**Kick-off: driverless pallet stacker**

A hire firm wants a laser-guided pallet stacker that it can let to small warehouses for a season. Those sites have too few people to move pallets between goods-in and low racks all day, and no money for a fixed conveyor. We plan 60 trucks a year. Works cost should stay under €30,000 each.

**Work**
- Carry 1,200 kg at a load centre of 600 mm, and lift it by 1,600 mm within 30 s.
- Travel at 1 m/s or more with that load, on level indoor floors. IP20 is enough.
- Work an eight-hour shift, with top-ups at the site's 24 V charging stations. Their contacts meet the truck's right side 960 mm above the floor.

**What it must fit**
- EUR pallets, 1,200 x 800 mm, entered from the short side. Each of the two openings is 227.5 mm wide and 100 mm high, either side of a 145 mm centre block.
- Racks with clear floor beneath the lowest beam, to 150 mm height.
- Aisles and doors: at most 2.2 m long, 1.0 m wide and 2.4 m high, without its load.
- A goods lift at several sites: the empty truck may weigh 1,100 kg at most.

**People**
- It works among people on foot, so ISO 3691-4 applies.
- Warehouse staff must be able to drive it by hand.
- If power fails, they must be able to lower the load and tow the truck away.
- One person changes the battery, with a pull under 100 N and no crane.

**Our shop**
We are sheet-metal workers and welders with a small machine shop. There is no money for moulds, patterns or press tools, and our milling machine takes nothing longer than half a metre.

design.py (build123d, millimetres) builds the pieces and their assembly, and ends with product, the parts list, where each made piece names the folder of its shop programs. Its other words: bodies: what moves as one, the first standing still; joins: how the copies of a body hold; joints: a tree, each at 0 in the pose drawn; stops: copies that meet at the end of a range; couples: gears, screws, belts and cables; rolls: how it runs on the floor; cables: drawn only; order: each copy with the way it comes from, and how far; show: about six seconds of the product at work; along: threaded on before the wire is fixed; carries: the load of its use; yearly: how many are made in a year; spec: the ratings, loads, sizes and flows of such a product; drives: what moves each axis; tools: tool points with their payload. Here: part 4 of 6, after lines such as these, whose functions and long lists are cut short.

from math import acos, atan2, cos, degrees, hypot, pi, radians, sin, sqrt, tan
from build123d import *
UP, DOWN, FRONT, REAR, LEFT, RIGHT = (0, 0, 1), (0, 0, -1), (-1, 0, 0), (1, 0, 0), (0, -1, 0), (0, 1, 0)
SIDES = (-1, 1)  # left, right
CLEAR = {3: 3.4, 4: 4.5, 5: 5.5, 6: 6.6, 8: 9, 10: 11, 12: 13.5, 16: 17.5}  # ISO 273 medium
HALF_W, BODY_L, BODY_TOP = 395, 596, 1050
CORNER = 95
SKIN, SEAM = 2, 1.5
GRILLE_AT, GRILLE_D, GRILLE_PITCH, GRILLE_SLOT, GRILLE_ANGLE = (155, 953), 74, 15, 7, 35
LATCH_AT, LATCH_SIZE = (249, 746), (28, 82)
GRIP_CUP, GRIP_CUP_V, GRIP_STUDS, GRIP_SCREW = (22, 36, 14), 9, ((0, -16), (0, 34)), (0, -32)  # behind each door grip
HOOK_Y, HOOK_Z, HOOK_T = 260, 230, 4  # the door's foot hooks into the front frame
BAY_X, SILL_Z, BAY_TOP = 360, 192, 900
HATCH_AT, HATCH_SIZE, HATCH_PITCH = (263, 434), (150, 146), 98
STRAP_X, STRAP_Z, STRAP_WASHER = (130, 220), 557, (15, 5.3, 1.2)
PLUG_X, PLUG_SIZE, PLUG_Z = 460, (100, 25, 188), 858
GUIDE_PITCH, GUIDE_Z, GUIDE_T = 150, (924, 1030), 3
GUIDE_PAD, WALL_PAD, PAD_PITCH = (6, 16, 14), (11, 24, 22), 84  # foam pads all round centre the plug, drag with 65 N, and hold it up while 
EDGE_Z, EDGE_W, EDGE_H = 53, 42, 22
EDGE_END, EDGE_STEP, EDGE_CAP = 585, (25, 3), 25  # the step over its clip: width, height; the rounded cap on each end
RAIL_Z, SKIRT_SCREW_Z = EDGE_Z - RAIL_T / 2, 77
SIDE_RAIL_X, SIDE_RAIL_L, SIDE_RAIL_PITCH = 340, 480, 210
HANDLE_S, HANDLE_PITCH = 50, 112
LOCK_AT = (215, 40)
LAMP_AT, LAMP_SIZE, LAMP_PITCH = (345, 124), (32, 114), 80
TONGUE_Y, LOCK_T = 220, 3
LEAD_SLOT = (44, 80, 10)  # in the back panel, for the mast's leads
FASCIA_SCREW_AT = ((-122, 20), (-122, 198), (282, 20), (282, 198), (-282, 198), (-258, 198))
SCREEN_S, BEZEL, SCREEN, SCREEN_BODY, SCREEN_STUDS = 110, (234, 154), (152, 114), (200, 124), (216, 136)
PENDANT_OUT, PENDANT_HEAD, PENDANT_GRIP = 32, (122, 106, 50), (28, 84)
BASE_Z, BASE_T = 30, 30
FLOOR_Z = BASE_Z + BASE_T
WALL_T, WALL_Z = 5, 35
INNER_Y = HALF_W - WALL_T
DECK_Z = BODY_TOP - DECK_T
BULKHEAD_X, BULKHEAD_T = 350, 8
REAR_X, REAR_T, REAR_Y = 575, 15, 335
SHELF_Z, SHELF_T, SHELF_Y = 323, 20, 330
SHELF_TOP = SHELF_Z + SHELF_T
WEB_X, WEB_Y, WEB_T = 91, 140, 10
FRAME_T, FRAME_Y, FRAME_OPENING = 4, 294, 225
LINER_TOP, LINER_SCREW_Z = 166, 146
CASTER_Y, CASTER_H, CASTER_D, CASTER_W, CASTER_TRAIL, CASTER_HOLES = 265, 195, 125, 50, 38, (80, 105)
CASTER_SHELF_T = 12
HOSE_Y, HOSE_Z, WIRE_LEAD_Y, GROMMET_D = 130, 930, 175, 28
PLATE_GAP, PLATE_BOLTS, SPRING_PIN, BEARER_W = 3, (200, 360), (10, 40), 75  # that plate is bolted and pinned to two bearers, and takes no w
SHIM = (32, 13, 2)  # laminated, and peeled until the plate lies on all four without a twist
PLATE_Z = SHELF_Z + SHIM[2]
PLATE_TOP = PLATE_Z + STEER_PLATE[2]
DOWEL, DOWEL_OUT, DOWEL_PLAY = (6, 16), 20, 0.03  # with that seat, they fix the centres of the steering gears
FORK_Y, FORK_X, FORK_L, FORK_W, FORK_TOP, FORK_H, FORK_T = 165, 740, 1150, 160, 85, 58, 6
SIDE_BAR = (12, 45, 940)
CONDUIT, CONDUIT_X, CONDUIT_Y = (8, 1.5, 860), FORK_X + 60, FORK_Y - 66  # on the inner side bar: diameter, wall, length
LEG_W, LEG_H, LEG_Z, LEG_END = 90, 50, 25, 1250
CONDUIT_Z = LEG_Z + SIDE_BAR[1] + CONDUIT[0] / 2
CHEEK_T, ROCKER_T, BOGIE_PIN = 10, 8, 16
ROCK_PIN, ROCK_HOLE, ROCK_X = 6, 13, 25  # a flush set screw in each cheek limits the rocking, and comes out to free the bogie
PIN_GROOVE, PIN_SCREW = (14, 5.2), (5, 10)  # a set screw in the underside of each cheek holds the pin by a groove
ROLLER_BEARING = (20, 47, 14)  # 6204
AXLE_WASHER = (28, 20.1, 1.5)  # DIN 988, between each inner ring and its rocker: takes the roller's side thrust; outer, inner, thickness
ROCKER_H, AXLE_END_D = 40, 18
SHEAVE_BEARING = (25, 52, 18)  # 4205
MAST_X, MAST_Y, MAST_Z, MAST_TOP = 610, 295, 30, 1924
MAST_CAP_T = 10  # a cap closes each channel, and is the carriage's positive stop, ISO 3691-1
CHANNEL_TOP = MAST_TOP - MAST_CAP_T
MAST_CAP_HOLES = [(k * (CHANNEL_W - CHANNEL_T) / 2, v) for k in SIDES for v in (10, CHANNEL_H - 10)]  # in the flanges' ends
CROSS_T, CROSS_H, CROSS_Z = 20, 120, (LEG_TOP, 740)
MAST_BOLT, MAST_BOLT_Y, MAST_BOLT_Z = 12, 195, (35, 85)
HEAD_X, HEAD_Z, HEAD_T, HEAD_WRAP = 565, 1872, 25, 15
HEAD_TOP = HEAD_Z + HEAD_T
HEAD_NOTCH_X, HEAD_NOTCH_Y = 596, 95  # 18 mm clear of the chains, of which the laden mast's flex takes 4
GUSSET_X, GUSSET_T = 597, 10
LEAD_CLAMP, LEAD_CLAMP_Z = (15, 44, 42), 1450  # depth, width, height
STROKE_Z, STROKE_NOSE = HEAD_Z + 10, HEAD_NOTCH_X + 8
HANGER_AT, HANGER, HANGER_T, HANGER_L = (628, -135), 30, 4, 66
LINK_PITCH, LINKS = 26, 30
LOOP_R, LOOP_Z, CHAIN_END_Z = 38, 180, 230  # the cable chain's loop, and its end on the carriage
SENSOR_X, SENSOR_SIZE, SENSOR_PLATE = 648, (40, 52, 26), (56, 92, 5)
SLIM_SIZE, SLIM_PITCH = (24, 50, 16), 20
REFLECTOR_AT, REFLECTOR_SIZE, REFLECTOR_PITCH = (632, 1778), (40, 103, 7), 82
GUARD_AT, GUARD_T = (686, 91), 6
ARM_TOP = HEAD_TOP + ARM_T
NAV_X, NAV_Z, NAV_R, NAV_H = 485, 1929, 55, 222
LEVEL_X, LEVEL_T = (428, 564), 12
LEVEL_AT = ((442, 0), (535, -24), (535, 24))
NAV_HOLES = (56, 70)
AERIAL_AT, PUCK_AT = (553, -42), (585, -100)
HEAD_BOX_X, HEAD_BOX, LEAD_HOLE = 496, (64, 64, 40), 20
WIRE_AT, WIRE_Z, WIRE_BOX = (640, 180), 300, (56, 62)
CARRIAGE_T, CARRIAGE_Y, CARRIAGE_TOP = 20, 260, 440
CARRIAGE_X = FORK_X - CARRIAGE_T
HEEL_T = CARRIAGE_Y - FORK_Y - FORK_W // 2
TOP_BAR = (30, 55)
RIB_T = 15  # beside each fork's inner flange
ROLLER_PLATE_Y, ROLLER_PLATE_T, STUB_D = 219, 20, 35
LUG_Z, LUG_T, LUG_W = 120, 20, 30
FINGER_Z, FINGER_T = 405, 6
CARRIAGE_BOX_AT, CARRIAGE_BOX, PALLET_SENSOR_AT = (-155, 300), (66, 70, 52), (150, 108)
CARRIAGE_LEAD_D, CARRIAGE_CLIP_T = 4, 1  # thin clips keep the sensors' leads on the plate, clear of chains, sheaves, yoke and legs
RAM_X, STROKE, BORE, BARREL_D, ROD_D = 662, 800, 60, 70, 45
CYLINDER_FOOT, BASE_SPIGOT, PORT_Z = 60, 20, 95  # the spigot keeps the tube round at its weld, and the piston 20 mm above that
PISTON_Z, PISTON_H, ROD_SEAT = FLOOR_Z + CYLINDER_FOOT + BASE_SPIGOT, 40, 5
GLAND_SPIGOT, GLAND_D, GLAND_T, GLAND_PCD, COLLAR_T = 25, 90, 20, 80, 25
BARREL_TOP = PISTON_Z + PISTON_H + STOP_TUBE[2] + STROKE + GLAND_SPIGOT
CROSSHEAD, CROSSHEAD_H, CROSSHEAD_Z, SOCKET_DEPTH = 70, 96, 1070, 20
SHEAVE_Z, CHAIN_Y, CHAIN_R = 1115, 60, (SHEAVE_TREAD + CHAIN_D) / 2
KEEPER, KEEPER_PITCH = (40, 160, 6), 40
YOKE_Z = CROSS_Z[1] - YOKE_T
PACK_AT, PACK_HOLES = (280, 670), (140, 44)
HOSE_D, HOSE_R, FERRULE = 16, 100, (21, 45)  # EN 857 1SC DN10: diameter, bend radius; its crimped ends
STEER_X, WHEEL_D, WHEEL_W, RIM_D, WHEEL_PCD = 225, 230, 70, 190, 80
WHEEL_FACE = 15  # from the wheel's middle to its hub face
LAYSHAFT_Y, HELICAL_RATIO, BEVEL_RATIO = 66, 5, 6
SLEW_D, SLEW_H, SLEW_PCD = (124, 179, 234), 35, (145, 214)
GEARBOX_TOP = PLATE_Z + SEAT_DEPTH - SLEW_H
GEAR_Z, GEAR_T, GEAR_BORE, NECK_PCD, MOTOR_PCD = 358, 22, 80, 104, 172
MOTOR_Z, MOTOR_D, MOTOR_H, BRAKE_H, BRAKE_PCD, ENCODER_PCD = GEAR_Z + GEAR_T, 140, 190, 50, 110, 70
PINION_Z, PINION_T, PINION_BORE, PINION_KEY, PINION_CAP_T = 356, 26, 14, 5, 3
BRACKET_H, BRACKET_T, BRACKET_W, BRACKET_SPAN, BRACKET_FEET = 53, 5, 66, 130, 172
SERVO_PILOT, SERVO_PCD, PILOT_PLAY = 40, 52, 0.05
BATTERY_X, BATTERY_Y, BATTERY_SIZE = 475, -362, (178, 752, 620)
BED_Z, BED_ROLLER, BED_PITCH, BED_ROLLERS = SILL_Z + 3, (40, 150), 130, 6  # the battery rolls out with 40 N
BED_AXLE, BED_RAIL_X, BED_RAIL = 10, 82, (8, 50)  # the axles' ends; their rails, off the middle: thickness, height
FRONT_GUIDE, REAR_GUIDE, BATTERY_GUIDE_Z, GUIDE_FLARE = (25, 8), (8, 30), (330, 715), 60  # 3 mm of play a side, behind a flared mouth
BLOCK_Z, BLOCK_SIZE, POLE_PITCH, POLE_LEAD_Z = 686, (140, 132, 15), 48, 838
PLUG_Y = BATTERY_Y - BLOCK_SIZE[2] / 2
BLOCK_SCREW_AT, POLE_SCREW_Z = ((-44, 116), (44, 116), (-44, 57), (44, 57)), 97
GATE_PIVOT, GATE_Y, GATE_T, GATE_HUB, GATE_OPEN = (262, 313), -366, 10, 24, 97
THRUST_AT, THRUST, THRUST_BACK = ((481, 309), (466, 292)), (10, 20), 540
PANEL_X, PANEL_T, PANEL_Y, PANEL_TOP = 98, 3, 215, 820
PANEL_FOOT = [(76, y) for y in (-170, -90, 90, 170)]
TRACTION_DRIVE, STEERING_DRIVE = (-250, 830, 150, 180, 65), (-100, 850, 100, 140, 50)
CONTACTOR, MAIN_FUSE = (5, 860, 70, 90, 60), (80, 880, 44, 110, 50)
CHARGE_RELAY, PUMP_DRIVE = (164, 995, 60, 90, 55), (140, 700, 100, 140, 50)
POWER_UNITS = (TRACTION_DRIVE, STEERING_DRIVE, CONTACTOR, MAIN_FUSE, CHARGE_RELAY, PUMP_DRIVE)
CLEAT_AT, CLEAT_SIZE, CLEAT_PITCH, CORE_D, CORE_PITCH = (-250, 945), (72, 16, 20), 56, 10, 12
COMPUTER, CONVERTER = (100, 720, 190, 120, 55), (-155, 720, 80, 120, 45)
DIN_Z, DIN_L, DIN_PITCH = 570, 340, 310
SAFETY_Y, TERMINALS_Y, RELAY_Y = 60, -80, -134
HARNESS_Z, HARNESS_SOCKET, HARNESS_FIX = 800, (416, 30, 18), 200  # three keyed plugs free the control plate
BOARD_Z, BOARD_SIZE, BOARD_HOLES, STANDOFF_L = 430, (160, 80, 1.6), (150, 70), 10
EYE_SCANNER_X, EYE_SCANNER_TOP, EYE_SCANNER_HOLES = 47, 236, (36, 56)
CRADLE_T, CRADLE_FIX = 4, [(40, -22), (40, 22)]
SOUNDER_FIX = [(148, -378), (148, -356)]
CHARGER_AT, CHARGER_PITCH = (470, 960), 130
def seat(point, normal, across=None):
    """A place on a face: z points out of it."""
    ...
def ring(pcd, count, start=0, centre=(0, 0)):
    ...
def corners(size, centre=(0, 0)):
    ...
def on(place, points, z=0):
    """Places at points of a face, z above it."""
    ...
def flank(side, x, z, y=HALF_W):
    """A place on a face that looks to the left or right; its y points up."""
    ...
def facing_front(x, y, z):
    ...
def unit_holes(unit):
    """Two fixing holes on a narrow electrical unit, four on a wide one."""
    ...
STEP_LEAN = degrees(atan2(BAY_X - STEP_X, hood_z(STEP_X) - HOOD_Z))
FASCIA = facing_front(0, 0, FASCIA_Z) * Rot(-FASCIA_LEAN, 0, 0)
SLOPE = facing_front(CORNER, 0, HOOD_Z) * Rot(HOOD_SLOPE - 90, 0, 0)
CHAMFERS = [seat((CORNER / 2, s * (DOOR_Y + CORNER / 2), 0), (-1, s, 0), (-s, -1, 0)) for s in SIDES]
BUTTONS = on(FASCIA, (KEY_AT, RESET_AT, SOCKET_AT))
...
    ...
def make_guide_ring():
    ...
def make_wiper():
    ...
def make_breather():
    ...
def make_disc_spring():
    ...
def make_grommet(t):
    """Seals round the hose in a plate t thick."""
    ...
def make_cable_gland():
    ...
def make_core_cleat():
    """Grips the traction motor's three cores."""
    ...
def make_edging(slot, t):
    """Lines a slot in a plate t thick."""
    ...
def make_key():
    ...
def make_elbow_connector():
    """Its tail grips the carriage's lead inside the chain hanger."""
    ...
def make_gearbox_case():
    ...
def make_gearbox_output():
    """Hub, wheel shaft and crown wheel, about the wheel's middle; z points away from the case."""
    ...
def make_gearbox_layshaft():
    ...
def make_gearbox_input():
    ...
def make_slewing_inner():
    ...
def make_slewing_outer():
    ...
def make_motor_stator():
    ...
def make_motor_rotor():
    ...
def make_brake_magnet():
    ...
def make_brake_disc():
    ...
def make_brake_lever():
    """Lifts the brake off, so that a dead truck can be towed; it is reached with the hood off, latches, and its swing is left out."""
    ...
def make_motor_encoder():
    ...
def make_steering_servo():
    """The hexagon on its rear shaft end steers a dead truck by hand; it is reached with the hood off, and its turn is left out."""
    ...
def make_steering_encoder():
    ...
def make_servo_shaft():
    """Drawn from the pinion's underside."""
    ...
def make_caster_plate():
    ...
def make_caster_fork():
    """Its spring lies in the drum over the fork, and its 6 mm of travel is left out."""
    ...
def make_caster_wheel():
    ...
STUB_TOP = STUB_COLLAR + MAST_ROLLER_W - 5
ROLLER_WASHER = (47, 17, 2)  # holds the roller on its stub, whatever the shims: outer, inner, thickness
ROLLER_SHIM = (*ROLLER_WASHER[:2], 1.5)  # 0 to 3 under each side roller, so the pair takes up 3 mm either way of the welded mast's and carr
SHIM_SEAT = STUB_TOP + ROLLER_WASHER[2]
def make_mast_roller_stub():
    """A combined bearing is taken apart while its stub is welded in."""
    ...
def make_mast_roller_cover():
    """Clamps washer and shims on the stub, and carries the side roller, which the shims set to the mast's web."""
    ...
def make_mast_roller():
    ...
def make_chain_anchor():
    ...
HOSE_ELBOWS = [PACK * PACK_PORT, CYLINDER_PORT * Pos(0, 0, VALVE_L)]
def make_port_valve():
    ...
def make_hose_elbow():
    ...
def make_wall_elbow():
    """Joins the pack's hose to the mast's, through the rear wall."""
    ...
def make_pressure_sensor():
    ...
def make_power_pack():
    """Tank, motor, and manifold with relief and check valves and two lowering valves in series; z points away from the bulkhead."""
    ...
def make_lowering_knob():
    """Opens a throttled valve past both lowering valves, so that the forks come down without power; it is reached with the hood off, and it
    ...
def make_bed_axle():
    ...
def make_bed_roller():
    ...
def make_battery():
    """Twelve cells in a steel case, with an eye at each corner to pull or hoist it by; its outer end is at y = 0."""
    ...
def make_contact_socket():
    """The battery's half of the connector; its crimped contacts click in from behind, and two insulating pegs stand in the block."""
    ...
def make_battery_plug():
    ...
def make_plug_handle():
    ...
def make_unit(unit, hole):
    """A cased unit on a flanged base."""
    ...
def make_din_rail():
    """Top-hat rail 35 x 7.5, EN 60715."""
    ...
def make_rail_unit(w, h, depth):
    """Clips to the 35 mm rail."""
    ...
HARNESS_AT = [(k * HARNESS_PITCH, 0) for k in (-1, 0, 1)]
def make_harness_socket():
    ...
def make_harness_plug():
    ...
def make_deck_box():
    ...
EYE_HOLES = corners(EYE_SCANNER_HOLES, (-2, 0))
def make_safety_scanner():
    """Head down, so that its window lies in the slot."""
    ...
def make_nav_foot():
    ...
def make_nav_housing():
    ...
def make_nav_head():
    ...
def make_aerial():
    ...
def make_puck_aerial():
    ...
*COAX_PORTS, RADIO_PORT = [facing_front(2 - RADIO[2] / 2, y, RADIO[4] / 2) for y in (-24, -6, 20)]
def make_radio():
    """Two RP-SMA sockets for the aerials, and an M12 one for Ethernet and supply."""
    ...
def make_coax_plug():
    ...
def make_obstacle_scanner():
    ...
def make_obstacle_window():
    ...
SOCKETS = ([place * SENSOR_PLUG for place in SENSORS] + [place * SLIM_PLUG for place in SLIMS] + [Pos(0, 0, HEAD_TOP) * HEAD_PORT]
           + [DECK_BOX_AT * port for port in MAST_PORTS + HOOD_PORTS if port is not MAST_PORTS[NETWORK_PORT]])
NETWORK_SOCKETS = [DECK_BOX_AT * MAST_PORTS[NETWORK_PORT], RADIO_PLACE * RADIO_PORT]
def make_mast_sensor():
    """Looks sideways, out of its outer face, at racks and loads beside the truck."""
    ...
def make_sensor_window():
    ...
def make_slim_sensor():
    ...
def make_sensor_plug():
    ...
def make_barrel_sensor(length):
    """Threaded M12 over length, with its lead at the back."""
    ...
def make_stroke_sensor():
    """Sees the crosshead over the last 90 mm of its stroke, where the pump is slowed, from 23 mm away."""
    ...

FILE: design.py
def make_wire_encoder():
    (x, y), (w, h), wall = WIRE_AT, WIRE_BOX, REAR_X + REAR_T
    with BuildPart() as part:
        block((wall, x + 8), (y - w / 2, y + w / 2), (WIRE_Z - h, WIRE_Z))
        fillet(part.edges().filter_by(Axis.Y).group_by(Axis.X)[-1], 4)
        block((wall, wall + 4), (y - w / 2 - 15, y + w / 2 + 15), (WIRE_Z - h / 2 - 10, WIRE_Z - h / 2 + 10))
        boss(8, WIRE_Z, WIRE_Z + 8, [WIRE_AT])
        bore(CLEAR[5], 0, 4, [seat((wall, *p), REAR) for p in WIRE_FIX])
    return part.part


def make_head_box():
    with BuildPart() as part:
        block([HEAD_BOX_X + x for x in about(HEAD_BOX[0])], about(HEAD_BOX[1]), (-HEAD_BOX[2], 0))
        boss(12, 0, 10, [HEAD_PORT])
        bore(5, 0, -10, HEAD_BOX_FIX)
    return part.part


def make_carriage_box():
    with BuildPart() as part:
        block(about(100), about(30), (0, 4))
        block(about(CARRIAGE_BOX[0]), about(CARRIAGE_BOX[1]), (0, CARRIAGE_BOX[2]))
        bore(CLEAR[5], 0, 4, [(y - CARRIAGE_BOX_AT[0], 0) for y, _ in CARRIAGE_BOX_FIX])
    return part.part


def make_cable_chain():
    w = HANGER - 2 * HANGER_T
    with BuildPart() as part:
        block(about(w), about(w - 2), (-14, 10))
        for k in range(2):  # outer links, inner links
            with BuildSketch(*[Plane.XZ.offset(s * (w / 2 - 1.2 - 2 * k)) for s in SIDES]):
                with Locations(*[(0, -18 - (n + 0.5) * LINK_PITCH) for n in range(k, LINKS, 2)]):
                    SlotCenterToCenter(LINK_PITCH, w - 3, rotation=90)
            extrude(amount=1.05, both=True)
        boss(7, *about(w + 3), [flank(1, 0, -18 - n * LINK_PITCH, 0) for n in range(1, LINKS)])
        with Locations(*[(k * (w / 2 - 3), 0, -18 - (n + 0.5) * LINK_PITCH) for n in range(LINKS) for k in SIDES]):
            Box(3, w - 4, 10)
        block(about(w - 10), about(w - 8.6), (-18 - (LINKS + 1) * LINK_PITCH, 10), Mode.SUBTRACT)
        bore(4, *about(w), [seat((0, 0, 0), REAR)])
    return part.part


LOOP_X, CHAIN_END_H = HANGER_AT[0] + 2 * LOOP_R, 24
CHAIN_FOOT = HEAD_Z + CHAIN_PIN_Z - 18 - LINKS * LINK_PITCH - (HANGER - 2 * HANGER_T - 3) / 2


def make_chain_end():
    """Holds the cable chain's last link, and grips its lead, on the carriage."""
    out = CARRIAGE_X - LOOP_X
    with BuildPart() as part:
        block(about(56), about(CHAIN_END_H), (0, 4))
        block(about(24), about(CHAIN_END_H), (0, out + 11))
        bore(LEAD_D, *about(CHAIN_END_H), [seat((0, 0, out), RIGHT)])
        bore(CLEAR[5], 0, 4, CHAIN_END_HOLES)
    return part.part


def make_reflector():
    with BuildPart() as part:
        with BuildSketch():
            RectangleRounded(*REFLECTOR_SIZE[:2], 9)
        extrude(amount=REFLECTOR_SIZE[2])
        chamfer(part.faces().sort_by(Axis.Z)[-1].edges(), 2)
        bore(CLEAR[4], 0, REFLECTOR_SIZE[2], [(0, k * REFLECTOR_PITCH / 2) for k in SIDES])
    return part.part


def make_lamp():
    with BuildPart() as part:
        with BuildSketch():
            RectangleRounded(*LAMP_SIZE, 8)
        extrude(amount=9)
        fillet(part.faces().sort_by(Axis.Z)[-1].edges(), 3)
        bore(4, 0, 7, LAMP_HOLES)
    return part.part


def make_hood_handle():
    w = HANDLE_PITCH / 2
    with BuildPart() as part:
        with BuildSketch(Plane.XZ) as bow:
            outline((-w - 12, 0), (-w - 4, 30), (-w + 14, 42), (w - 14, 42), (w + 4, 30), (w + 12, 0), (w - 10, 0), (w - 15, 27), (15 - w, 27), (10 - w, 0))
            fillet([v for v in bow.vertices() if v.Y > 1], 8)
        extrude(amount=10, both=True)
        chamfer([e for e in part.edges() if abs(e.center().Y) > 9 and e.center().Z > 1], 2)
        bore(6, 0, 14, [(u, 0) for u, _ in HANDLE_AT])
    return part.part


def make_hood_lock():
    with BuildPart() as part:
        turned((0, 4), (18, 4), (23, 1.5), (23, 0), *shank(6, 10))
        hexagon(5, 1, 4, Mode.SUBTRACT)
    return part.part


def make_door_grip():
    """Two studs hold it to the door; the door's screw passes through its foot."""
    w, h, depth = GRIP_CUP
    with BuildPart() as part:
        with BuildSketch():
            RectangleRounded(*LATCH_SIZE, 5)
        extrude(amount=5)
        chamfer(part.faces().sort_by(Axis.Z)[-1].edges(), 1.5)
        with BuildSketch():
            with Locations((0, GRIP_CUP_V)):
                RectangleRounded(w, h, 3)
        extrude(amount=-depth)
        boss(4, -8, 0, GRIP_STUDS)
        block(about(w - 4), about(LATCH_SIZE[1] - 6), (2, 5), Mode.SUBTRACT)
        block(about(w - 4), [GRIP_CUP_V + v for v in about(h - 4)], (2 - depth, 5), Mode.SUBTRACT)
        bore(CLEAR[6], 0, 5, [GRIP_SCREW])
    return part.part


def make_stop_button():
    with BuildPart() as part:
        turned((0, -40), (20, -40), (20, -14), (22, -14), (22, 1), (28, 1), (28, 12), (36, 14), (36, 24), (0, 24))
        fillet(part.edges().sort_by(Axis.Z)[-1], 7)
    return part.part


def make_panel_switch(head, height):
    """A 22 mm key switch, push button or socket."""
    with BuildPart() as part:
        turned((0, -36), (20, -36), (20, -12), (22, -12), (22, 0), (head, 0), (head, height - 2), (head - 4, height), (head - 8, height), (head - 8, height - 2), (0, height - 2))
    return part.part


def make_key_switch():
    with BuildPart() as part:
        add(make_panel_switch(32, 8))
        block(about(4), about(18), (6, 15))
    return part.part


def make_pendant_socket():
    with BuildPart() as part:
        add(make_panel_switch(28, 14))
        bore(16, 4, 14)
    return part.part


def make_display():
    with BuildPart() as part:
        with BuildSketch():
            RectangleRounded(*BEZEL, 4)
        extrude(amount=5)
        chamfer(part.faces().sort_by(Axis.Z)[-1].edges(), 2)
        block(about(SCREEN[0]), about(SCREEN[1]), (2, 5), Mode.SUBTRACT)
        block(about(SCREEN_BODY[0]), about(SCREEN_BODY[1]), (-38, 0))
        boss(4, -10, 0, corners(SCREEN_STUDS))
    return part.part


def make_display_glass():
    with BuildPart() as part:
        block(about(SCREEN[0] - 3), about(SCREEN[1] - 3), (2, 4))
    return part.part


KEYPAD = (66, 84)

def pendant_ring(mode=Mode.ADD):
    with Locations((0, PENDANT_HEAD[1] + 8, -6)):
        Torus(11, 3.5, mode=mode)


def make_pendant():
    """Its head stands on y = 0, with the grip below; z is its front."""
    w, h, t = PENDANT_HEAD
    d, length = PENDANT_GRIP
    with BuildPart() as part:
        with BuildSketch():
            area(-w / 2, 0, w / 2, h, 24)
        extrude(amount=t / 2, both=True)
        fillet(part.edges().filter_by(Axis.Z, reverse=True), 9)
        turned((0, -5), (d, -5), (d, length - 12), (d - 8, length), (0, length), at=[seat((0, 0, 0), LEFT)])
        pendant_ring(Mode.SUBTRACT)
        with Locations((0, h / 2 + 6, t / 2)):
            Cylinder(11, 20)
    return part.part


def make_pendant_ring():
    with BuildPart() as part:
        pendant_ring()
    return part.part


def make_pendant_keypad():
    with BuildPart() as part:
        with BuildSketch(Plane.XY.offset(PENDANT_HEAD[2] / 2)):
            with Locations((0, PENDANT_HEAD[1] / 2)):
                RectangleRounded(*KEYPAD, 10)
            circles([(0, PENDANT_HEAD[1] / 2 + 6)], 30)
        extrude(amount=1.5)
        boss(11, PENDANT_HEAD[2] / 2, PENDANT_HEAD[2] / 2 + 4, [(u, v) for u in (-18, 18) for v in (26, 82)])
    return part.part


PENDANT = HOLDER * Pos(0, 0, PENDANT_OUT)
COIL_HANG = [(-36, -150, 925), (-40, -165, 840), (-50, -195, 730), (-53, -203, 675), (-37, -180, 644), (-21, -157, 675), (-20, -158, 706)]


def make_pendant_cord():
    """The coiled length, drawn from its socket."""
    here = BUTTONS[2].inverse()
    hang = [(here * Pos(*p)).position for p in COIL_HANG]
    grip = (here * PENDANT * Pos(0, -PENDANT_GRIP[1], 0)).position
    guide = Edge.make_spline([(0, 0, 32), *hang], [Vector(0, 0, 1), (grip - hang[-1]).normalized()])
    steps, across, coil = 6 * round(guide.length / 10), Vector(1, 0, 0), []
    for k in range(steps + 1):
        way = guide % (k / steps)
        across = (across - way * across.dot(way)).normalized()
        coil.append(guide @ (k / steps) + across.rotate(Axis((0, 0, 0), way), 60 * k) * 9.5 * min(1, k / 6, (steps - k) / 6))
    path = Edge.make_spline(coil)
    with BuildPart() as part:
        sweep(Face(Wire.make_circle(2.8, Plane(origin=path @ 0, z_dir=path % 0))), path, is_frenet=True)
    return part.part


def make_cord_plug():
    with BuildPart() as part:
        turned((0, 4), (16, 4), (16, 15), (26, 15), (26, 30), (22, 33), (0, 33))
    return part.part


SOUNDER_HOLES = [Pos(x, y, DECK_Z) for x, y in SOUNDER_FIX]


def make_sounder():
    with BuildPart() as part:
        turned((0, -4), (GRILLE_D, -1), (GRILLE_D + 8, -1), (GRILLE_D + 8, -16), (50, -45), (0, -45), at=[flank(-1, *GRILLE_AT, INNER_Y)])
        block((SOUNDER_FIX[0][0] - 9, SOUNDER_FIX[0][0] + 9), (5 - INNER_Y, SOUNDER_FIX[1][1] + 8), (GRILLE_AT[1] + 20, DECK_Z))
        bore(5, 0, -13, SOUNDER_HOLES)
    return part.part


def make_end_plug():
    """A rounded cap that closes the contact strip's chamber; the left one holds the resistor by which the strip is watched, the right one its lead."""
    w, h = EDGE_CHAMBER
    with BuildPart() as part:
        with BuildSketch(Plane.YZ):
            edge_section()
        extrude(amount=EDGE_CAP)
        with BuildSketch() as plan:
            area(0, 0, EDGE_CAP, EDGE_W)
            fillet(plan.vertices().group_by(Axis.X)[-1].sort_by(Axis.Y)[-1], EDGE_CAP - 3)
        extrude(amount=EDGE_H, both=True, mode=Mode.INTERSECT)
        block((-END_PLUG_L, 0), [STRIP_OUT + y for y in about(w)], about(h))
    return part.part


def make_charge_contacts():
    with BuildPart() as part:
        block(about(CHARGER_PITCH + 22), about(80), (0, 10))
        for k in SIDES:
            block(about(100), (k * 6, k * 32), (10, 13))
        bore(CLEAR[5], 0, 10, [(k * CHARGER_PITCH / 2, 0) for k in SIDES])
    return part.part


if __name__ == "__main__":
    HERE = Location()

    def copies(piece, places):
        return [place * piece for place in places]

    def below(points, z):
        """Screws that go in from underneath."""
        return [seat((x, y, z), DOWN) for x, y in points]

    def above(points, z):
        return on(HERE, points, z)

    def unit_place(x, unit):
        return facing_front(x, *unit[:2])

    def unit_screws(x, *units):
        return [place for unit in units for place in on(unit_place(x, unit), unit_holes(unit), 4)]

    step_lean = radians(STEP_LEAN)
    hatches = [flank(s, *HATCH_AT) for s in SIDES]
    straps = [flank(s, x, STRAP_Z) for x in STRAP_X for s in SIDES]
    roller_seats = [roller * end * Pos(0, 0, BEARING_Z) for roller in ROLLERS for end in ENDS]
    sheave_seats = [sheave * Pos(0, 0, z) for sheave in SHEAVES for z in (-SHEAVE_BEARING[2], 0)]
    gland, motor = RAM * Pos(0, 0, BARREL_TOP), TURRET * Pos(0, 0, MOTOR_Z)
    brake = motor * Pos(0, 0, MOTOR_H)
    slew, nav = TURRET * Pos(0, 0, GEARBOX_TOP), Pos(NAV_X, 0, NAV_Z)
    pivot = seat((GATE_PIVOT[0], -INNER_Y, GATE_PIVOT[1]), RIGHT)
    reflector, guard, charger = flank(-1, *REFLECTOR_AT, MAST_Y), flank(-1, *GUARD_AT, MAST_Y), flank(1, *CHARGER_AT)
    screen, carriage_box = FASCIA * Pos(0, SCREEN_S), facing_front(CARRIAGE_X, *CARRIAGE_BOX_AT)
    keeper, cleat = RAM * Pos(0, 0, CROSSHEAD_Z + CROSSHEAD_H), facing_front(BULKHEAD_X, *CLEAT_AT)
    mast_caps = [place * Pos(0, 0, CHANNEL_TOP - MAST_Z) for place in UPRIGHTS]
    cheeks = [bogie * Pos(0, 0, k * CHEEK_Z) for bogie in BOGIES for k in SIDES[::-1]]
    rockers = [bogie * end * Pos(0, 0, ROCKER_IN + ROCKER_T / 2) for bogie in BOGIES for end in ENDS]

    assembly = Compound(children=[
        Pos(0, 0, BASE_Z) * make_base_plate(),  # Base plate-1
        Pos(BULKHEAD_X, 0, 0) * make_bulkhead(),  # Bulkhead-1
        Pos(REAR_X, 0, 0) * make_rear_wall(),  # Rear wall-1
        Pos(0, WALL_T / 2 - HALF_W, 0) * make_left_wall(),  # Left wall-1
        Pos(0, HALF_W - WALL_T / 2, 0) * make_right_wall(),  # Right wall-1
        Pos(0, 0, SILL_Z) * make_battery_tray(),  # Battery tray-1
        *copies(make_bed_rail(), [Pos(BATTERY_X + k * BED_RAIL_X, 0, 0) for k in SIDES]),  # Bed rail
        *copies(make_front_guide(), [Pos(BULKHEAD_X + BULKHEAD_T + FRONT_GUIDE[0] / 2, 0, z) for z in BATTERY_GUIDE_Z]),  # Front guide
        *copies(make_rear_guide(), [Pos(REAR_X - REAR_GUIDE[0] / 2, 0, z) for z in BATTERY_GUIDE_Z]),  # Rear guide
        Pos(0, 0, DECK_Z) * make_deck(),  # Deck-1
        Pos(0, 0, SHELF_Z) * make_drive_shelf(),  # Drive shelf-1
        *copies(make_plate_bearer(), [seat((0, 0, SHELF_Z - SHELF_T / 2), (0, 0, s), REAR) for s in SIDES]),  # Plate bearer
        *copies(make_ring(*SHIM), above(PLATE_FIX, SHELF_Z)),  # Plate shim
        Pos(0, 0, PLATE_Z) * make_steering_plate(),  # Steering plate-1
        *copies(make_cap_screw(12, 40), above(PLATE_FIX, PLATE_TOP)),  # Plate bolt
        *copies(make_spring_pin(*SPRING_PIN), above(PLATE_PINS, PLATE_TOP - SPRING_PIN[1])),  # Plate pin
        *copies(make_shelf_web(), [Pos(0, s * (WEB_Y + WEB_T / 2), 0) for s in SIDES]),  # Shelf web
        *copies(make_caster_shelf(), [seat((STEER_X, s * CASTER_Y, CASTER_H + CASTER_SHELF_T / 2), (0, 0, s), REAR) for s in SIDES]),  # Caster shelf
        HERE * make_kerb(),  # Kerb-1
        HERE * make_towing_eye(),  # Towing eye-1
        HERE * make_front_frame(),  # Front frame-1
        *copies(make_clinch_nut(6), [place * seat((0, 0, -SKIN - FRAME_T), DOWN) for place in DOOR_SCREWS]),  # Door nut
        HERE * make_back_panel(),  # Back panel-1
        seat((BULKHEAD_X, HOSE_Y, HOSE_Z), REAR) * make_grommet(BULKHEAD_T),  # Bulkhead grommet-1
        *copies(make_cable_gland(), [seat((BULKHEAD_X + BULKHEAD_T, *p), REAR, UP) for p in FEED_AT]),  # Feed gland
        *copies(make_edging(LEAD_SLOT, SKIN), [facing_front(BODY_L, *p) for p in LEAD_SLOT_AT]),  # Lead slot edging
        Pos(0, -LOCK_AT[0], 0) * make_lock_bracket(),  # Lock bracket-1
        SLOPE * seat((*LOCK_AT, -SKIN - LOCK_T), DOWN) * make_clinch_nut(6),  # Lock nut-1
        *copies(make_hatch_strap(), [place * Pos(0, 0, -WALL_T) for place in hatches]),  # Hatch strap
        *copies(make_leg(), [Pos(BULKHEAD_X + BULKHEAD_T, s * FORK_Y, LEG_Z + LEG_H / 2) for s in SIDES]),  # Leg
        *copies(make_leg_cheek(), cheeks),  # Leg cheek

        *copies(make_rocker(), rockers),  # Rocker
        *copies(make_set_screw(4, 10), [place * lock * Pos(0, 0, (AXLE_END_D - 0.04) / 2 + 10) for place in rockers for lock in AXLE_LOCKS]),  # Axle lock screw
        *copies(make_roller_axle(), ROLLERS),  # Roller axle
        *copies(make_roller_hub(), ROLLERS),  # Roller hub
        *copies(make_roller_tyre(), ROLLERS),  # Roller tyre
        *copies(make_inner_ring(ROLLER_BEARING), roller_seats),  # Roller bearing inner
        *copies(make_outer_ring(ROLLER_BEARING), roller_seats),  # Roller bearing outer
        *copies(make_ring(*AXLE_WASHER), [place * Pos(0, 0, ROLLER_BEARING[2]) for place in roller_seats]),  # Axle washer
        *copies(make_bogie_pin(), BOGIES),  # Bogie pin
        *copies(make_set_screw(ROCK_PIN, 16), [bogie * end * Pos(ROCK_X, 0, CHEEK_FACE - 0.5) for bogie in BOGIES for end in ENDS]),  # Rocking pin
        *copies(make_set_screw(*PIN_SCREW), [cheek * seat((0, -PIN_GROOVE[0] / 2 - PIN_SCREW[1], 0), LEFT) for cheek in cheeks]),  # Pin screw
        *copies(make_caster_plate(), CASTERS),  # Caster plate
        *copies(make_caster_fork(), CASTERS),  # Caster fork
        *copies(make_caster_wheel(), [place * flank(1, CASTER_TRAIL, CASTER_D / 2, 0) for place in CASTERS]),  # Caster wheel
        *copies(make_cap_screw(10, 16), [place * screw for place in CASTERS for screw in below(corners(CASTER_HOLES), CASTER_H - 5)]),  # Caster screw

        TURRET * make_gearbox_case(),  # Gearbox case-1
        WHEEL * make_gearbox_output(),  # Gearbox output-1
        TURRET * Pos(0, LAYSHAFT_Y) * make_gearbox_layshaft(),  # Gearbox layshaft-1
        TURRET * make_gearbox_input(),  # Gearbox input-1
        WHEEL * make_wheel_centre(),  # Wheel centre-1
        WHEEL * make_drive_tyre(),  # Drive tyre-1
        *copies(make_cap_screw(12, 25), on(WHEEL, ring(WHEEL_PCD, 5), WHEEL_FACE + 12)),  # Wheel bolt
        slew * make_slewing_inner(),  # Slewing inner ring-1
        slew * make_slewing_outer(),  # Slewing outer ring-1
        *copies(make_cap_screw(10, 45), on(slew, ring(SLEW_PCD[0], 8, 22.5), SLEW_H - 5)),  # Turret screw
        *copies(make_cap_screw(10, 45), on(TURRET, ring(SLEW_PCD[1], 8, 22.5), PLATE_TOP)),  # Slewing screw
        TURRET * Pos(0, 0, GEAR_Z) * make_ring_gear(),  # Ring gear-1
        *copies(make_sunk_screw(8, 35), on(motor, ring(NECK_PCD, 6))),  # Gear screw
        motor * make_motor_stator(),  # Traction stator-1
        motor * make_motor_rotor(),  # Traction rotor-1
        *copies(make_cap_screw(8, 30), on(motor, ring(MOTOR_PCD, 4, 45), 12)),  # Motor screw
        brake * make_brake_magnet(),  # Brake magnet-1
        brake * make_brake_disc(),  # Brake disc-1
        brake * make_brake_lever(),  # Brake lever-1
        *copies(make_cap_screw(6, 60), on(brake, ring(BRAKE_PCD, 3), BRAKE_H)),  # Brake screw
        brake * Pos(0, 0, BRAKE_H) * make_motor_encoder(),  # Motor encoder-1
        *copies(make_cap_screw(4, 10), on(brake, ring(ENCODER_PCD, 2, 90), BRAKE_H + 2)),  # Encoder screw
        *copies(make_dowel(*DOWEL), above(DOWEL_AT, PLATE_TOP + BRACKET_T + 1 - DOWEL[1])),  # Bracket dowel
        *copies(make_gear_bracket(), SERVOS),  # Gear bracket
        *copies(make_cap_screw(8, 20), above(BRACKET_FIX, PLATE_TOP + BRACKET_T)),  # Bracket screw
        SERVOS[0] * make_steering_servo(),  # Steering servo-1
        PINIONS[0] * make_servo_shaft(),  # Servo shaft-1
        SERVOS[1] * make_steering_encoder(),  # Steering encoder-1
        PINIONS[1] * make_servo_shaft(),  # Encoder shaft-1
        *copies(make_cap_screw(5, 14), [place * screw for place in SERVOS for screw in below(ring(SERVO_PCD, 4, 45), -BRACKET_T)]),  # Servo screw
        *copies(make_pinion(), PINIONS),  # Pinion
        *copies(make_key(), PINIONS),  # Pinion key
        *copies(make_pinion_cap(), [place * Pos(0, 0, -PINION_CAP_T) for place in PINIONS]),  # Pinion cap
        *copies(make_cap_screw(5, 14), [place * seat((0, 0, -PINION_CAP_T), DOWN) for place in PINIONS]),  # Pinion screw

        UPRIGHTS[0] * make_left_upright(),  # Left upright-1
        UPRIGHTS[1] * make_right_upright(),  # Right upright-1
        *copies(make_mast_cap(), mast_caps),  # Mast cap
        *copies(make_button_screw(6, 20), [screw for place in mast_caps for screw in on(place, MAST_CAP_HOLES, MAST_CAP_T)]),  # Mast cap screw
        *copies(make_crossmember(), [Pos(MAST_X, 0, z) for z in CROSS_Z]),  # Crossmember
        RAM * Pos(0, 0, YOKE_Z) * make_yoke(),  # Yoke-1
        Pos(0, 0, HEAD_Z) * make_mast_head(),  # Mast head-1
        *copies(make_head_gusset(), [seat((GUSSET_X, s * MAST_Y, HEAD_TOP), UP, (s, 0, 0)) for s in SIDES]),  # Head gusset
        Pos(*HANGER_AT, HEAD_Z) * make_chain_hanger(),  # Chain hanger-1
        *copies(make_cap_screw(MAST_BOLT, 35), [seat((MAST_X, y, z), REAR) for y, z in MAST_BOLT_AT]),  # Mast bolt
        guard * make_foot_guard(),  # Foot guard-1
        guard * Pos(0, 0, GUARD_T) * make_button_screw(8, 16),  # Guard screw-1
        *copies(make_p_clip(HOSE_D), HOSE_CLIPS),  # Hose clip
        *copies(make_p_clip(LEAD_D), LEAD_CLIPS),  # Lead clip
        *copies(make_button_screw(5, 10), CLIP_SCREWS),  # Clip screw
        Pos(MAST_X, 0, LEAD_CLAMP_Z) * make_lead_clamp(),  # Lead clamp-1
        *copies(make_button_screw(4, 20), [place * Pos(0, 0, LEAD_CLAMP[0]) for place in LEAD_CLAMP_HOLES]),  # Lead clamp screw

        Pos(CARRIAGE_X, 0, 0) * make_carriage_plate(),  # Carriage plate-1
        *copies(make_fork(), [Pos(FORK_X, s * FORK_Y, FORK_TOP) for s in SIDES]),  # Fork
        *copies(make_side_bar(), [Pos(FORK_X, s * FORK_Y + k * (FORK_W / 2 - FORK_T - SIDE_BAR[0] / 2), LEG_Z + SIDE_BAR[1] / 2) for s in SIDES for k in SIDES]),  # Side bar
        *copies(make_lead_conduit(), [seat((CONDUIT_X, s * CONDUIT_Y, CONDUIT_Z), REAR) for s in SIDES]),  # Lead conduit
        *copies(make_carriage_rib(), [Pos(FORK_X, s * (FORK_Y - FORK_W / 2 - RIB_T / 2), LEG_Z) for s in SIDES]),  # Carriage rib
        *copies(make_heel_cheek(), [Pos(FORK_X, s * (CARRIAGE_Y - HEEL_T / 2), 0) for s in SIDES]),  # Heel cheek
        Pos(FORK_X + TOP_BAR[0] / 2, 0, CARRIAGE_TOP - TOP_BAR[1] / 2) * make_top_bar(),  # Top bar-1
        *copies(make_roller_plate(), [Pos(0, s * (ROLLER_PLATE_Y + ROLLER_PLATE_T / 2), 0) for s in SIDES]),  # Roller plate
        *copies(make_chain_lug(), [Pos(0, s * CHAIN_Y, LUG_Z) for s in SIDES]),  # Chain lug
        Pos(*WIRE_AT, FINGER_Z) * make_wire_finger(),  # Wire finger-1
        *copies(make_mast_roller_stub(), MAST_ROLLERS),  # Mast roller stub
        *copies(make_mast_roller(), MAST_ROLLERS),  # Mast roller
        *copies(make_ring(*ROLLER_WASHER), [place * Pos(0, 0, STUB_TOP) for place in MAST_ROLLERS]),  # Mast roller washer
        *copies(make_ring(*ROLLER_SHIM), [place * Pos(0, 0, SHIM_SEAT) for place in MAST_ROLLERS]),  # Mast roller shim
        *copies(make_mast_roller_cover(), MAST_ROLLERS),  # Mast roller cover
        *copies(make_chain_anchor(), ANCHORS),  # Chain anchor
        *copies(make_nut(12, 6), [place * Rot(0, 0, 90) for place in ANCHORS]),  # Anchor lock nut
        *copies(make_nut(12), [place * seat((0, 0, -LUG_T), DOWN, RIGHT) for place in ANCHORS]),  # Anchor nut

        RAM * Pos(0, 0, FLOOR_Z) * make_cylinder_base(),  # Cylinder base-1
        RAM * Pos(0, 0, FLOOR_Z + CYLINDER_FOOT) * make_cylinder_barrel(),  # Cylinder barrel-1
        gland * make_barrel_collar(),  # Barrel collar-1
        gland * make_rod_gland(),  # Rod gland-1
        gland * Pos(0, 0, RING_Z) * make_guide_ring(),  # Guide ring-1
        gland * Pos(0, 0, WIPER_Z) * make_wiper(),  # Rod wiper-1
        gland * BREATHER * make_breather(),  # Breather-1
        *copies(make_cap_screw(5, 30), on(gland, GLAND_HOLES, GLAND_T)),  # Gland screw
        RAM * seat((0, 0, BASE_Z), DOWN) * make_sunk_screw(10, 45),  # Cylinder screw-1
        CYLINDER_PORT * make_port_valve(),  # Burst valve-1
        *copies(make_hose_elbow(), HOSE_ELBOWS),  # Hose elbow
        WALL_ELBOW * make_wall_elbow(),  # Wall elbow-1
        RAM * Pos(0, 0, PISTON_Z) * make_piston(),  # Piston-1
        RAM * Pos(0, 0, PISTON_Z + SEAL_Z) * make_piston_seal(),  # Piston seal-1
        RAM * Pos(0, 0, PISTON_Z + BAND_Z) * make_guide_band(),  # Guide band-1
        RAM * seat((0, 0, PISTON_Z + PISTON_RECESS), DOWN) * make_ring(24, 16.7, 1.5),  # Bonded seal-1
        RAM * seat((0, 0, PISTON_Z + PISTON_RECESS - 1.5), DOWN) * make_cap_screw(16, 40),  # Piston screw-1
        RAM * Pos(0, 0, ROD_Z) * make_piston_rod(),  # Piston rod-1
        RAM * Pos(0, 0, PISTON_Z + PISTON_H) * make_stop_tube(),  # Stop tube-1
        RAM * Pos(0, 0, CROSSHEAD_Z) * make_crosshead(),  # Crosshead-1
        RAM * seat((ROD_D / 2 + 12, 0, CROSSHEAD_Z + SOCKET_DEPTH / 2), REAR) * make_set_screw(8, 12),  # Crosshead screw-1
        flank(1, RAM_X, SHEAVE_Z, 0) * make_sheave_axle(),  # Sheave axle-1
        *copies(make_sheave_spacer(), [flank(s, RAM_X, SHEAVE_Z, CROSSHEAD / 2) for s in SIDES]),  # Sheave spacer
        *copies(make_sheave(), SHEAVES),  # Sheave
        *copies(make_inner_ring(SHEAVE_BEARING), sheave_seats),  # Sheave bearing inner
        *copies(make_outer_ring(SHEAVE_BEARING), sheave_seats),  # Sheave bearing outer
        *copies(make_circlip(), [place * Pos(0, 0, SHEAVE_BEARING[2] + 0.05) for place in SHEAVES]),  # Sheave circlip
        *copies(make_axle_cap(), [place * Pos(0, 0, SHEAVE_BEARING[2]) for place in SHEAVES]),  # Axle cap
        *copies(make_cap_screw(8, 20), [place * Pos(0, 0, SHEAVE_BEARING[2] + 5) for place in SHEAVES]),  # Axle screw
        keeper * make_chain_keeper(),  # Chain keeper-1
        *copies(make_button_screw(6, 16), on(keeper, KEEPER_HOLES, KEEPER[2])),  # Keeper screw
        PACK * make_power_pack(),  # Power pack-1
        PACK * make_lowering_knob(),  # Lowering knob-1
        PACK * PACK_GAUGE_PORT * make_pressure_sensor(),  # Pressure sensor-1
        *copies(make_cap_screw(8, 20), on(PACK, corners(PACK_HOLES), 12)),  # Pack screw

        Pos(0, 0, ARM_TOP) * make_scanner_arm(),  # Scanner arm-1
        *copies(make_cap_screw(8, 20), above(ARM_FIX, ARM_TOP)),  # Arm screw
        Pos(0, 0, NAV_Z) * make_levelling_plate(),  # Levelling plate-1
        *copies(make_levelling_post(), above(LEVEL_AT, ARM_TOP)),  # Levelling post
        *copies(make_cap_screw(6, 30), below(LEVEL_AT, HEAD_TOP)),  # Levelling screw
        nav * make_nav_foot(),  # Navigation scanner foot-1
        nav * make_nav_housing(),  # Navigation scanner housing-1
        nav * make_nav_head(),  # Navigation scanner head-1
        *copies(make_cap_screw(6, 20), below(corners(NAV_HOLES, (NAV_X, 0)), NAV_Z - LEVEL_T)),  # Navigation screw
        Pos(*AERIAL_AT, NAV_Z) * make_aerial(),  # Rod aerial-1
        Pos(*PUCK_AT, HEAD_TOP) * make_puck_aerial(),  # Puck aerial-1
        RADIO_PLACE * make_radio(),  # Radio-1
        *copies(make_button_screw(5, 12), above(RADIO_FIX, HEAD_TOP + 4)),  # Radio screw
        *copies(make_coax_plug(), [RADIO_PLACE * port for port in COAX_PORTS]),  # Coax plug
        OBSTACLE * make_obstacle_scanner(),  # Obstacle scanner-1
        OBSTACLE * make_obstacle_window(),  # Obstacle scanner window-1
        *copies(make_button_screw(5, 10), on(TAB, OBSTACLE_HOLES)),  # Obstacle screw

        *copies(make_slim_sensor(), SLIMS),  # Slim sensor
        *copies(make_button_screw(4, 20), on(SLIMS[0], SLIM_HOLES, SLIM_SIZE[2])),  # Hanger sensor screw
        *copies(make_button_screw(4, 25), on(SLIMS[1], SLIM_HOLES, SLIM_SIZE[2])),  # Head sensor screw
        *copies(make_sensor_plate(), SENSOR_PLATES),  # Sensor plate
        *copies(make_button_screw(5, 12), [screw for place in SENSORS for screw in on(place, SENSOR_PLATE_HOLES)]),  # Sensor plate screw
        *copies(make_mast_sensor(), SENSORS),  # Mast sensor
        *copies(make_sensor_window(), SENSORS),  # Mast sensor window
        *copies(make_button_screw(4, 30), [screw for place in SENSORS for screw in on(place, SENSOR_HOLES, SENSOR_SIZE[2])]),  # Mast sensor screw
        *copies(make_sensor_plug(), SOCKETS),  # Sensor plug
        *copies(make_sensor_plug(), NETWORK_SOCKETS),  # Network plug
        reflector * make_reflector(),  # Reflector-1
        *copies(make_button_screw(4, 20), on(reflector, [(0, k * REFLECTOR_PITCH / 2) for k in SIDES], REFLECTOR_SIZE[2])),  # Reflector screw
        Pos(0, 0, HEAD_TOP) * make_head_box(),  # Head junction box-1
        *copies(make_button_screw(5, 12), above(HEAD_BOX_FIX, ARM_TOP)),  # Head box screw
        seat((STROKE_NOSE, 0, STROKE_Z), REAR) * make_stroke_sensor(),  # Stroke sensor-1
        *copies(make_nut(12, 6), [seat((x, 0, STROKE_Z), way) for x, way in ((HEAD_X, FRONT), (HEAD_NOTCH_X, REAR))]),  # Stroke sensor nut
        HERE * make_wire_encoder(),  # Height encoder-1
        *copies(make_cap_screw(5, 12), [seat((REAR_X + REAR_T + 4, *p), REAR) for p in WIRE_FIX]),  # Height encoder screw
        Pos(*HANGER_AT, HEAD_Z + CHAIN_PIN_Z) * make_cable_chain(),  # Cable chain-1
        *copies(make_button_screw(4, 8), [seat((HANGER_AT[0] + k * HANGER / 2, HANGER_AT[1], HEAD_Z + CHAIN_PIN_Z), (k, 0, 0)) for k in SIDES]),  # Cable chain screw
        Pos(*HANGER_AT, HEAD_TOP) * make_elbow_connector(),  # Elbow connector-1
        CHAIN_END * make_chain_end(),  # Chain end-1
        *copies(make_cap_screw(5, 12), on(CHAIN_END, CHAIN_END_HOLES, 4)),  # Chain end screw
        carriage_box * make_carriage_box(),  # Carriage junction box-1
        *copies(make_cap_screw(5, 12), [facing_front(CARRIAGE_X - 4, *p) for p in CARRIAGE_BOX_FIX]),  # Carriage box screw
        *copies(make_barrel_sensor(FORK_T), TIPS),  # Fork tip sensor
        facing_front(CARRIAGE_X, *PALLET_SENSOR_AT) * make_barrel_sensor(CARRIAGE_T - 1),  # Pallet sensor-1
        *copies(make_p_clip(CARRIAGE_LEAD_D, CARRIAGE_CLIP_T), CARRIAGE_CLIPS),  # Carriage clip
        *copies(make_button_screw(5, 10), CARRIAGE_CLIP_SCREWS),  # Carriage clip screw

        *copies(make_bed_axle(), BED),  # Bed axle
        *copies(make_bed_roller(), BED),  # Bed roller
        Pos(BATTERY_X, BATTERY_Y, BED_Z) * make_battery(),  # Battery-1
        BLOCK * make_contact_block(),  # Contact block-1
        *copies(make_sunk_screw(6, 25), on(BLOCK, BLOCK_SCREW_AT, BLOCK_SIZE[2])),  # Block screw
        Pos(PLUG_X, PLUG_Y, POLE_Z) * make_contact_socket(),  # Contact socket-1
        *copies(make_button_screw(4, 10), on(BLOCK, [(u, POLE_SCREW_Z) for u in POLE_AT], BLOCK_SIZE[2])),  # Socket screw
        Pos(PLUG_X, -INNER_Y, 0) * make_plug_guide(),  # Plug guide-1
        *copies(make_foam_pad(*GUIDE_PAD), GUIDE_PADS),  # Guide pad
        seat((PLUG_X, -INNER_Y, sum(GUIDE_Z) / 2), UP, RIGHT) * make_foam_pad(*WALL_PAD),  # Wall pad-1
        *copies(make_button_screw(6, 16), [flank(-1, *p) for p in GUIDE_AT]),  # Guide screw
        *copies(make_nut(6), [seat((x, GUIDE_T - INNER_Y, z), RIGHT) for x, z in GUIDE_AT]),  # Guide nut
        PLUG_PLACE * make_battery_plug(),  # Battery plug-1
        *copies(make_sunk_screw(4, 10), [PLUG_PLACE * place for place in PLUG_SCREWS]),  # Plug screw
        PLUG_PLACE * PLUG_STOP * make_shoulder_screw(),  # Plug stop screw-1
        Pos(PLUG_X, PLUG_Y, PLUG_Z + PLUG_SIZE[2]) * make_plug_handle(),  # Plug handle-1
        GATE * make_battery_gate(),  # Battery gate-1
        *copies(make_set_screw(*THRUST), THRUST_SCREWS),  # Thrust screw
        *copies(make_nut(THRUST[0], 5), on(GATE, THRUST_AT, GATE_T)),  # Thrust nut
        pivot * make_gate_pivot(),  # Gate pivot-1
        pivot * make_gate_spacer(),  # Gate spacer-1
        pivot * Pos(0, 0, GATE_GAP + GATE_T) * make_disc_spring(),  # Gate spring-1
        flank(-1, *GATE_PIVOT) * make_button_screw(8, 16),  # Pivot screw-1
        seat((GATE_STOP_AT[0], -INNER_Y, GATE_STOP_AT[1]), RIGHT) * make_gate_stop(),  # Gate stop-1
        charger * make_charge_contacts(),  # Charging contacts-1
        *copies(make_button_screw(5, 16), on(charger, [(k * CHARGER_PITCH / 2, 0) for k in SIDES], 10)),  # Charging screw

        unit_place(BULKHEAD_X, TRACTION_DRIVE) * make_unit(TRACTION_DRIVE, 6),  # Traction drive-1
        unit_place(BULKHEAD_X, STEERING_DRIVE) * make_unit(STEERING_DRIVE, 6),  # Steering drive-1
        unit_place(BULKHEAD_X, CONTACTOR) * make_unit(CONTACTOR, 6),  # Main contactor-1
        unit_place(BULKHEAD_X, MAIN_FUSE) * make_unit(MAIN_FUSE, 6),  # Main fuse-1
        unit_place(BULKHEAD_X, CHARGE_RELAY) * make_unit(CHARGE_RELAY, 6),  # Charging contactor-1
        unit_place(BULKHEAD_X, PUMP_DRIVE) * make_unit(PUMP_DRIVE, 6),  # Pump drive-1
        *copies(make_cap_screw(6, 12), unit_screws(BULKHEAD_X, *POWER_UNITS)),  # Power unit screw
        cleat * make_core_cleat(),  # Core cleat-1
        *copies(make_cap_screw(5, 25), [facing_front(BULKHEAD_X - CLEAT_SIZE[2], *p) for p in CLEAT_FIX]),  # Cleat screw
        DECK_BOX_AT * make_deck_box(),  # Deck junction box-1
        *copies(make_button_screw(5, 8), on(DECK_BOX_AT, DECK_BOX_HOLES, 4)),  # Deck box screw
        Pos(PANEL_X, 0, 0) * make_control_plate(),  # Control plate-1
        *copies(make_clinch_nut(5), [seat((PANEL_X + PANEL_T, *p), REAR) for p in PANEL_NUT_AT]),  # Control plate nut
        *copies(make_cap_screw(6, 20), above(PANEL_FOOT, SHELF_TOP + PANEL_T)),  # Control plate screw
        unit_place(PANEL_X, COMPUTER) * make_unit(COMPUTER, 5),  # Vehicle computer-1
        unit_place(PANEL_X, CONVERTER) * make_unit(CONVERTER, 5),  # DC converter-1
        *copies(make_button_screw(5, 10), unit_screws(PANEL_X, COMPUTER, CONVERTER)),  # Control unit screw
        facing_front(PANEL_X, 0, DIN_Z) * make_din_rail(),  # DIN rail-1
        *copies(make_button_screw(5, 6), [facing_front(PANEL_X - 1, *p) for p in DIN_FIX]),  # Rail screw
        facing_front(PANEL_X, SAFETY_Y, DIN_Z) * make_rail_unit(135, 96, 78),  # Safety controller-1
        facing_front(PANEL_X, TERMINALS_Y, DIN_Z) * make_rail_unit(80, 70, 56),  # Fuse terminals-1
        facing_front(PANEL_X, RELAY_Y, DIN_Z) * make_rail_unit(22, 90, 70),  # Control relay-1
        HARNESS * make_harness_socket(),  # Harness socket-1
        *copies(make_button_screw(5, 10), on(HARNESS, HARNESS_HOLES, 4)),  # Harness screw
        *copies(make_harness_plug(), on(HARNESS, HARNESS_AT, HARNESS_SOCKET[2])),  # Harness plug
        BOARD * make_output_board(),  # Output board-1
        *copies(make_ring(4.2, 3, STANDOFF_L), on(BOARD, BOARD_FIX, -STANDOFF_L)),  # Board standoff
        *copies(make_cap_screw(3, 8), on(BOARD, BOARD_FIX, BOARD_SIZE[2])),  # Board screw
        HERE * make_scanner_cradle(),  # Scanner cradle-1
        *copies(make_clinch_nut(6), below(CRADLE_FIX, SHELF_Z - CRADLE_T)),  # Cradle nut
        *copies(make_cap_screw(6, 30), above(CRADLE_FIX, SHELF_TOP)),  # Cradle screw
        Pos(EYE_SCANNER_X, 0, EYE_SCANNER_TOP) * make_safety_scanner(),  # Safety scanner-1
        *copies(make_cap_screw(5, 12), on(Pos(EYE_SCANNER_X, 0), EYE_HOLES, EYE_SCANNER_TOP + CRADLE_T)),  # Safety scanner screw
        HERE * make_sounder(),  # Sounder-1
        *copies(make_button_screw(5, 16), above(SOUNDER_FIX, BODY_TOP)),  # Sounder screw

        HERE * make_slot_liner(),  # Slot liner-1
        *copies(make_button_screw(5, 12), [facing_front(WEB_X - SKIN, s * (WEB_Y + WEB_T / 2), LINER_SCREW_Z) for s in SIDES]),  # Liner screw
        HERE * make_left_cover(),  # Left cover-1
        HERE * make_right_cover(),  # Right cover-1
        *copies(make_cover_tab(), [seat((x, y, DECK_Z), UP, (s, 0, 0)) for (x, y), s in zip(COVER_TAB_FIX, SIDES)]),  # Cover tab
        *copies(make_button_screw(5, 10), above(COVER_TAB_FIX, BODY_TOP)),  # Tab screw
        HERE * make_valance(),  # Valance-1
        *copies(make_cover_strap(), [flank(s, sum(STRAP_X) / 2, STRAP_Z, INNER_Y) for s in SIDES]),  # Cover strap
        *copies(make_strap_packer(), [flank(s, STRAP_X[0], STRAP_Z, INNER_Y) for s in SIDES]),  # Strap packer
        *copies(make_ring(*STRAP_WASHER), straps),  # Strap washer
        *copies(make_button_screw(5, 12), [place * Pos(0, 0, STRAP_WASHER[2]) for place in straps]),  # Strap screw
        *copies(make_hatch(), hatches),  # Hatch
        *copies(make_button_screw(5, 10), [screw for place in hatches for screw in on(place, HATCH_SCREW_AT)]),  # Hatch screw
        seat((0, 0, RAIL_Z), UP, RIGHT) * make_front_rail(),  # Front rail-1
        *copies(make_side_rail(), [seat((SIDE_RAIL_X, s * HALF_W, RAIL_Z), UP, (s, 0, 0)) for s in SIDES]),  # Side rail
        *copies(make_corner_clamp(), [place * Pos(0, RAIL_Z) * Rot(90, 180, 0) for place in CHAMFERS]),  # Corner clamp
        *copies(make_button_screw(6, 12), SKIRT_SCREWS),  # Skirt screw
        *copies(make_button_screw(5, 8), WALL_RAIL_SCREWS),  # Side rail screw
        seat((0, 0, EDGE_Z), UP, RIGHT) * make_front_edge(),  # Front edge-1
        *copies(make_corner_edge(), [place * Pos(0, EDGE_Z) * Rot(90, 0, 0) for place in CHAMFERS]),  # Corner edge
        *copies(make_side_edge(), [seat(((CORNER + EDGE_END) / 2, s * HALF_W, EDGE_Z), (0, 0, s), REAR) for s in SIDES]),  # Side edge
        Pos(0, 0, EDGE_Z) * make_contact_strip(),  # Contact strip-1
        *copies(make_end_plug(), [seat((EDGE_END, s * HALF_W, EDGE_Z), (0, 0, s), REAR) for s in SIDES]),  # Strip end plug
        HERE * make_door(),  # Door-1
        *copies(make_door_hook(), [Pos(0, s * HOOK_Y, HOOK_Z) for s in SIDES]),  # Door hook
        *copies(make_door_grip(), LATCHES),  # Door grip
        *copies(make_nut(4), [place * seat((0, 0, -SKIN), DOWN) for place in GRIP_NUTS]),  # Grip nut
        *copies(make_button_screw(6, 12), [place * Pos(0, 0, 2) for place in DOOR_SCREWS]),  # Door screw
        FASCIA * make_fascia(),  # Fascia-1
        *copies(make_button_screw(4, 6), on(FASCIA, FASCIA_SCREW_AT)),  # Fascia screw
        screen * make_display(),  # Display-1
        screen * make_display_glass(),  # Display glass-1
        *copies(make_nut(4), [screen * place for place in below(corners(SCREEN_STUDS), -SKIN)]),  # Display nut
        BUTTONS[0] * make_key_switch(),  # Key switch-1
        BUTTONS[1] * make_panel_switch(29, 6),  # Reset button-1
        BUTTONS[2] * make_pendant_socket(),  # Pendant socket-1
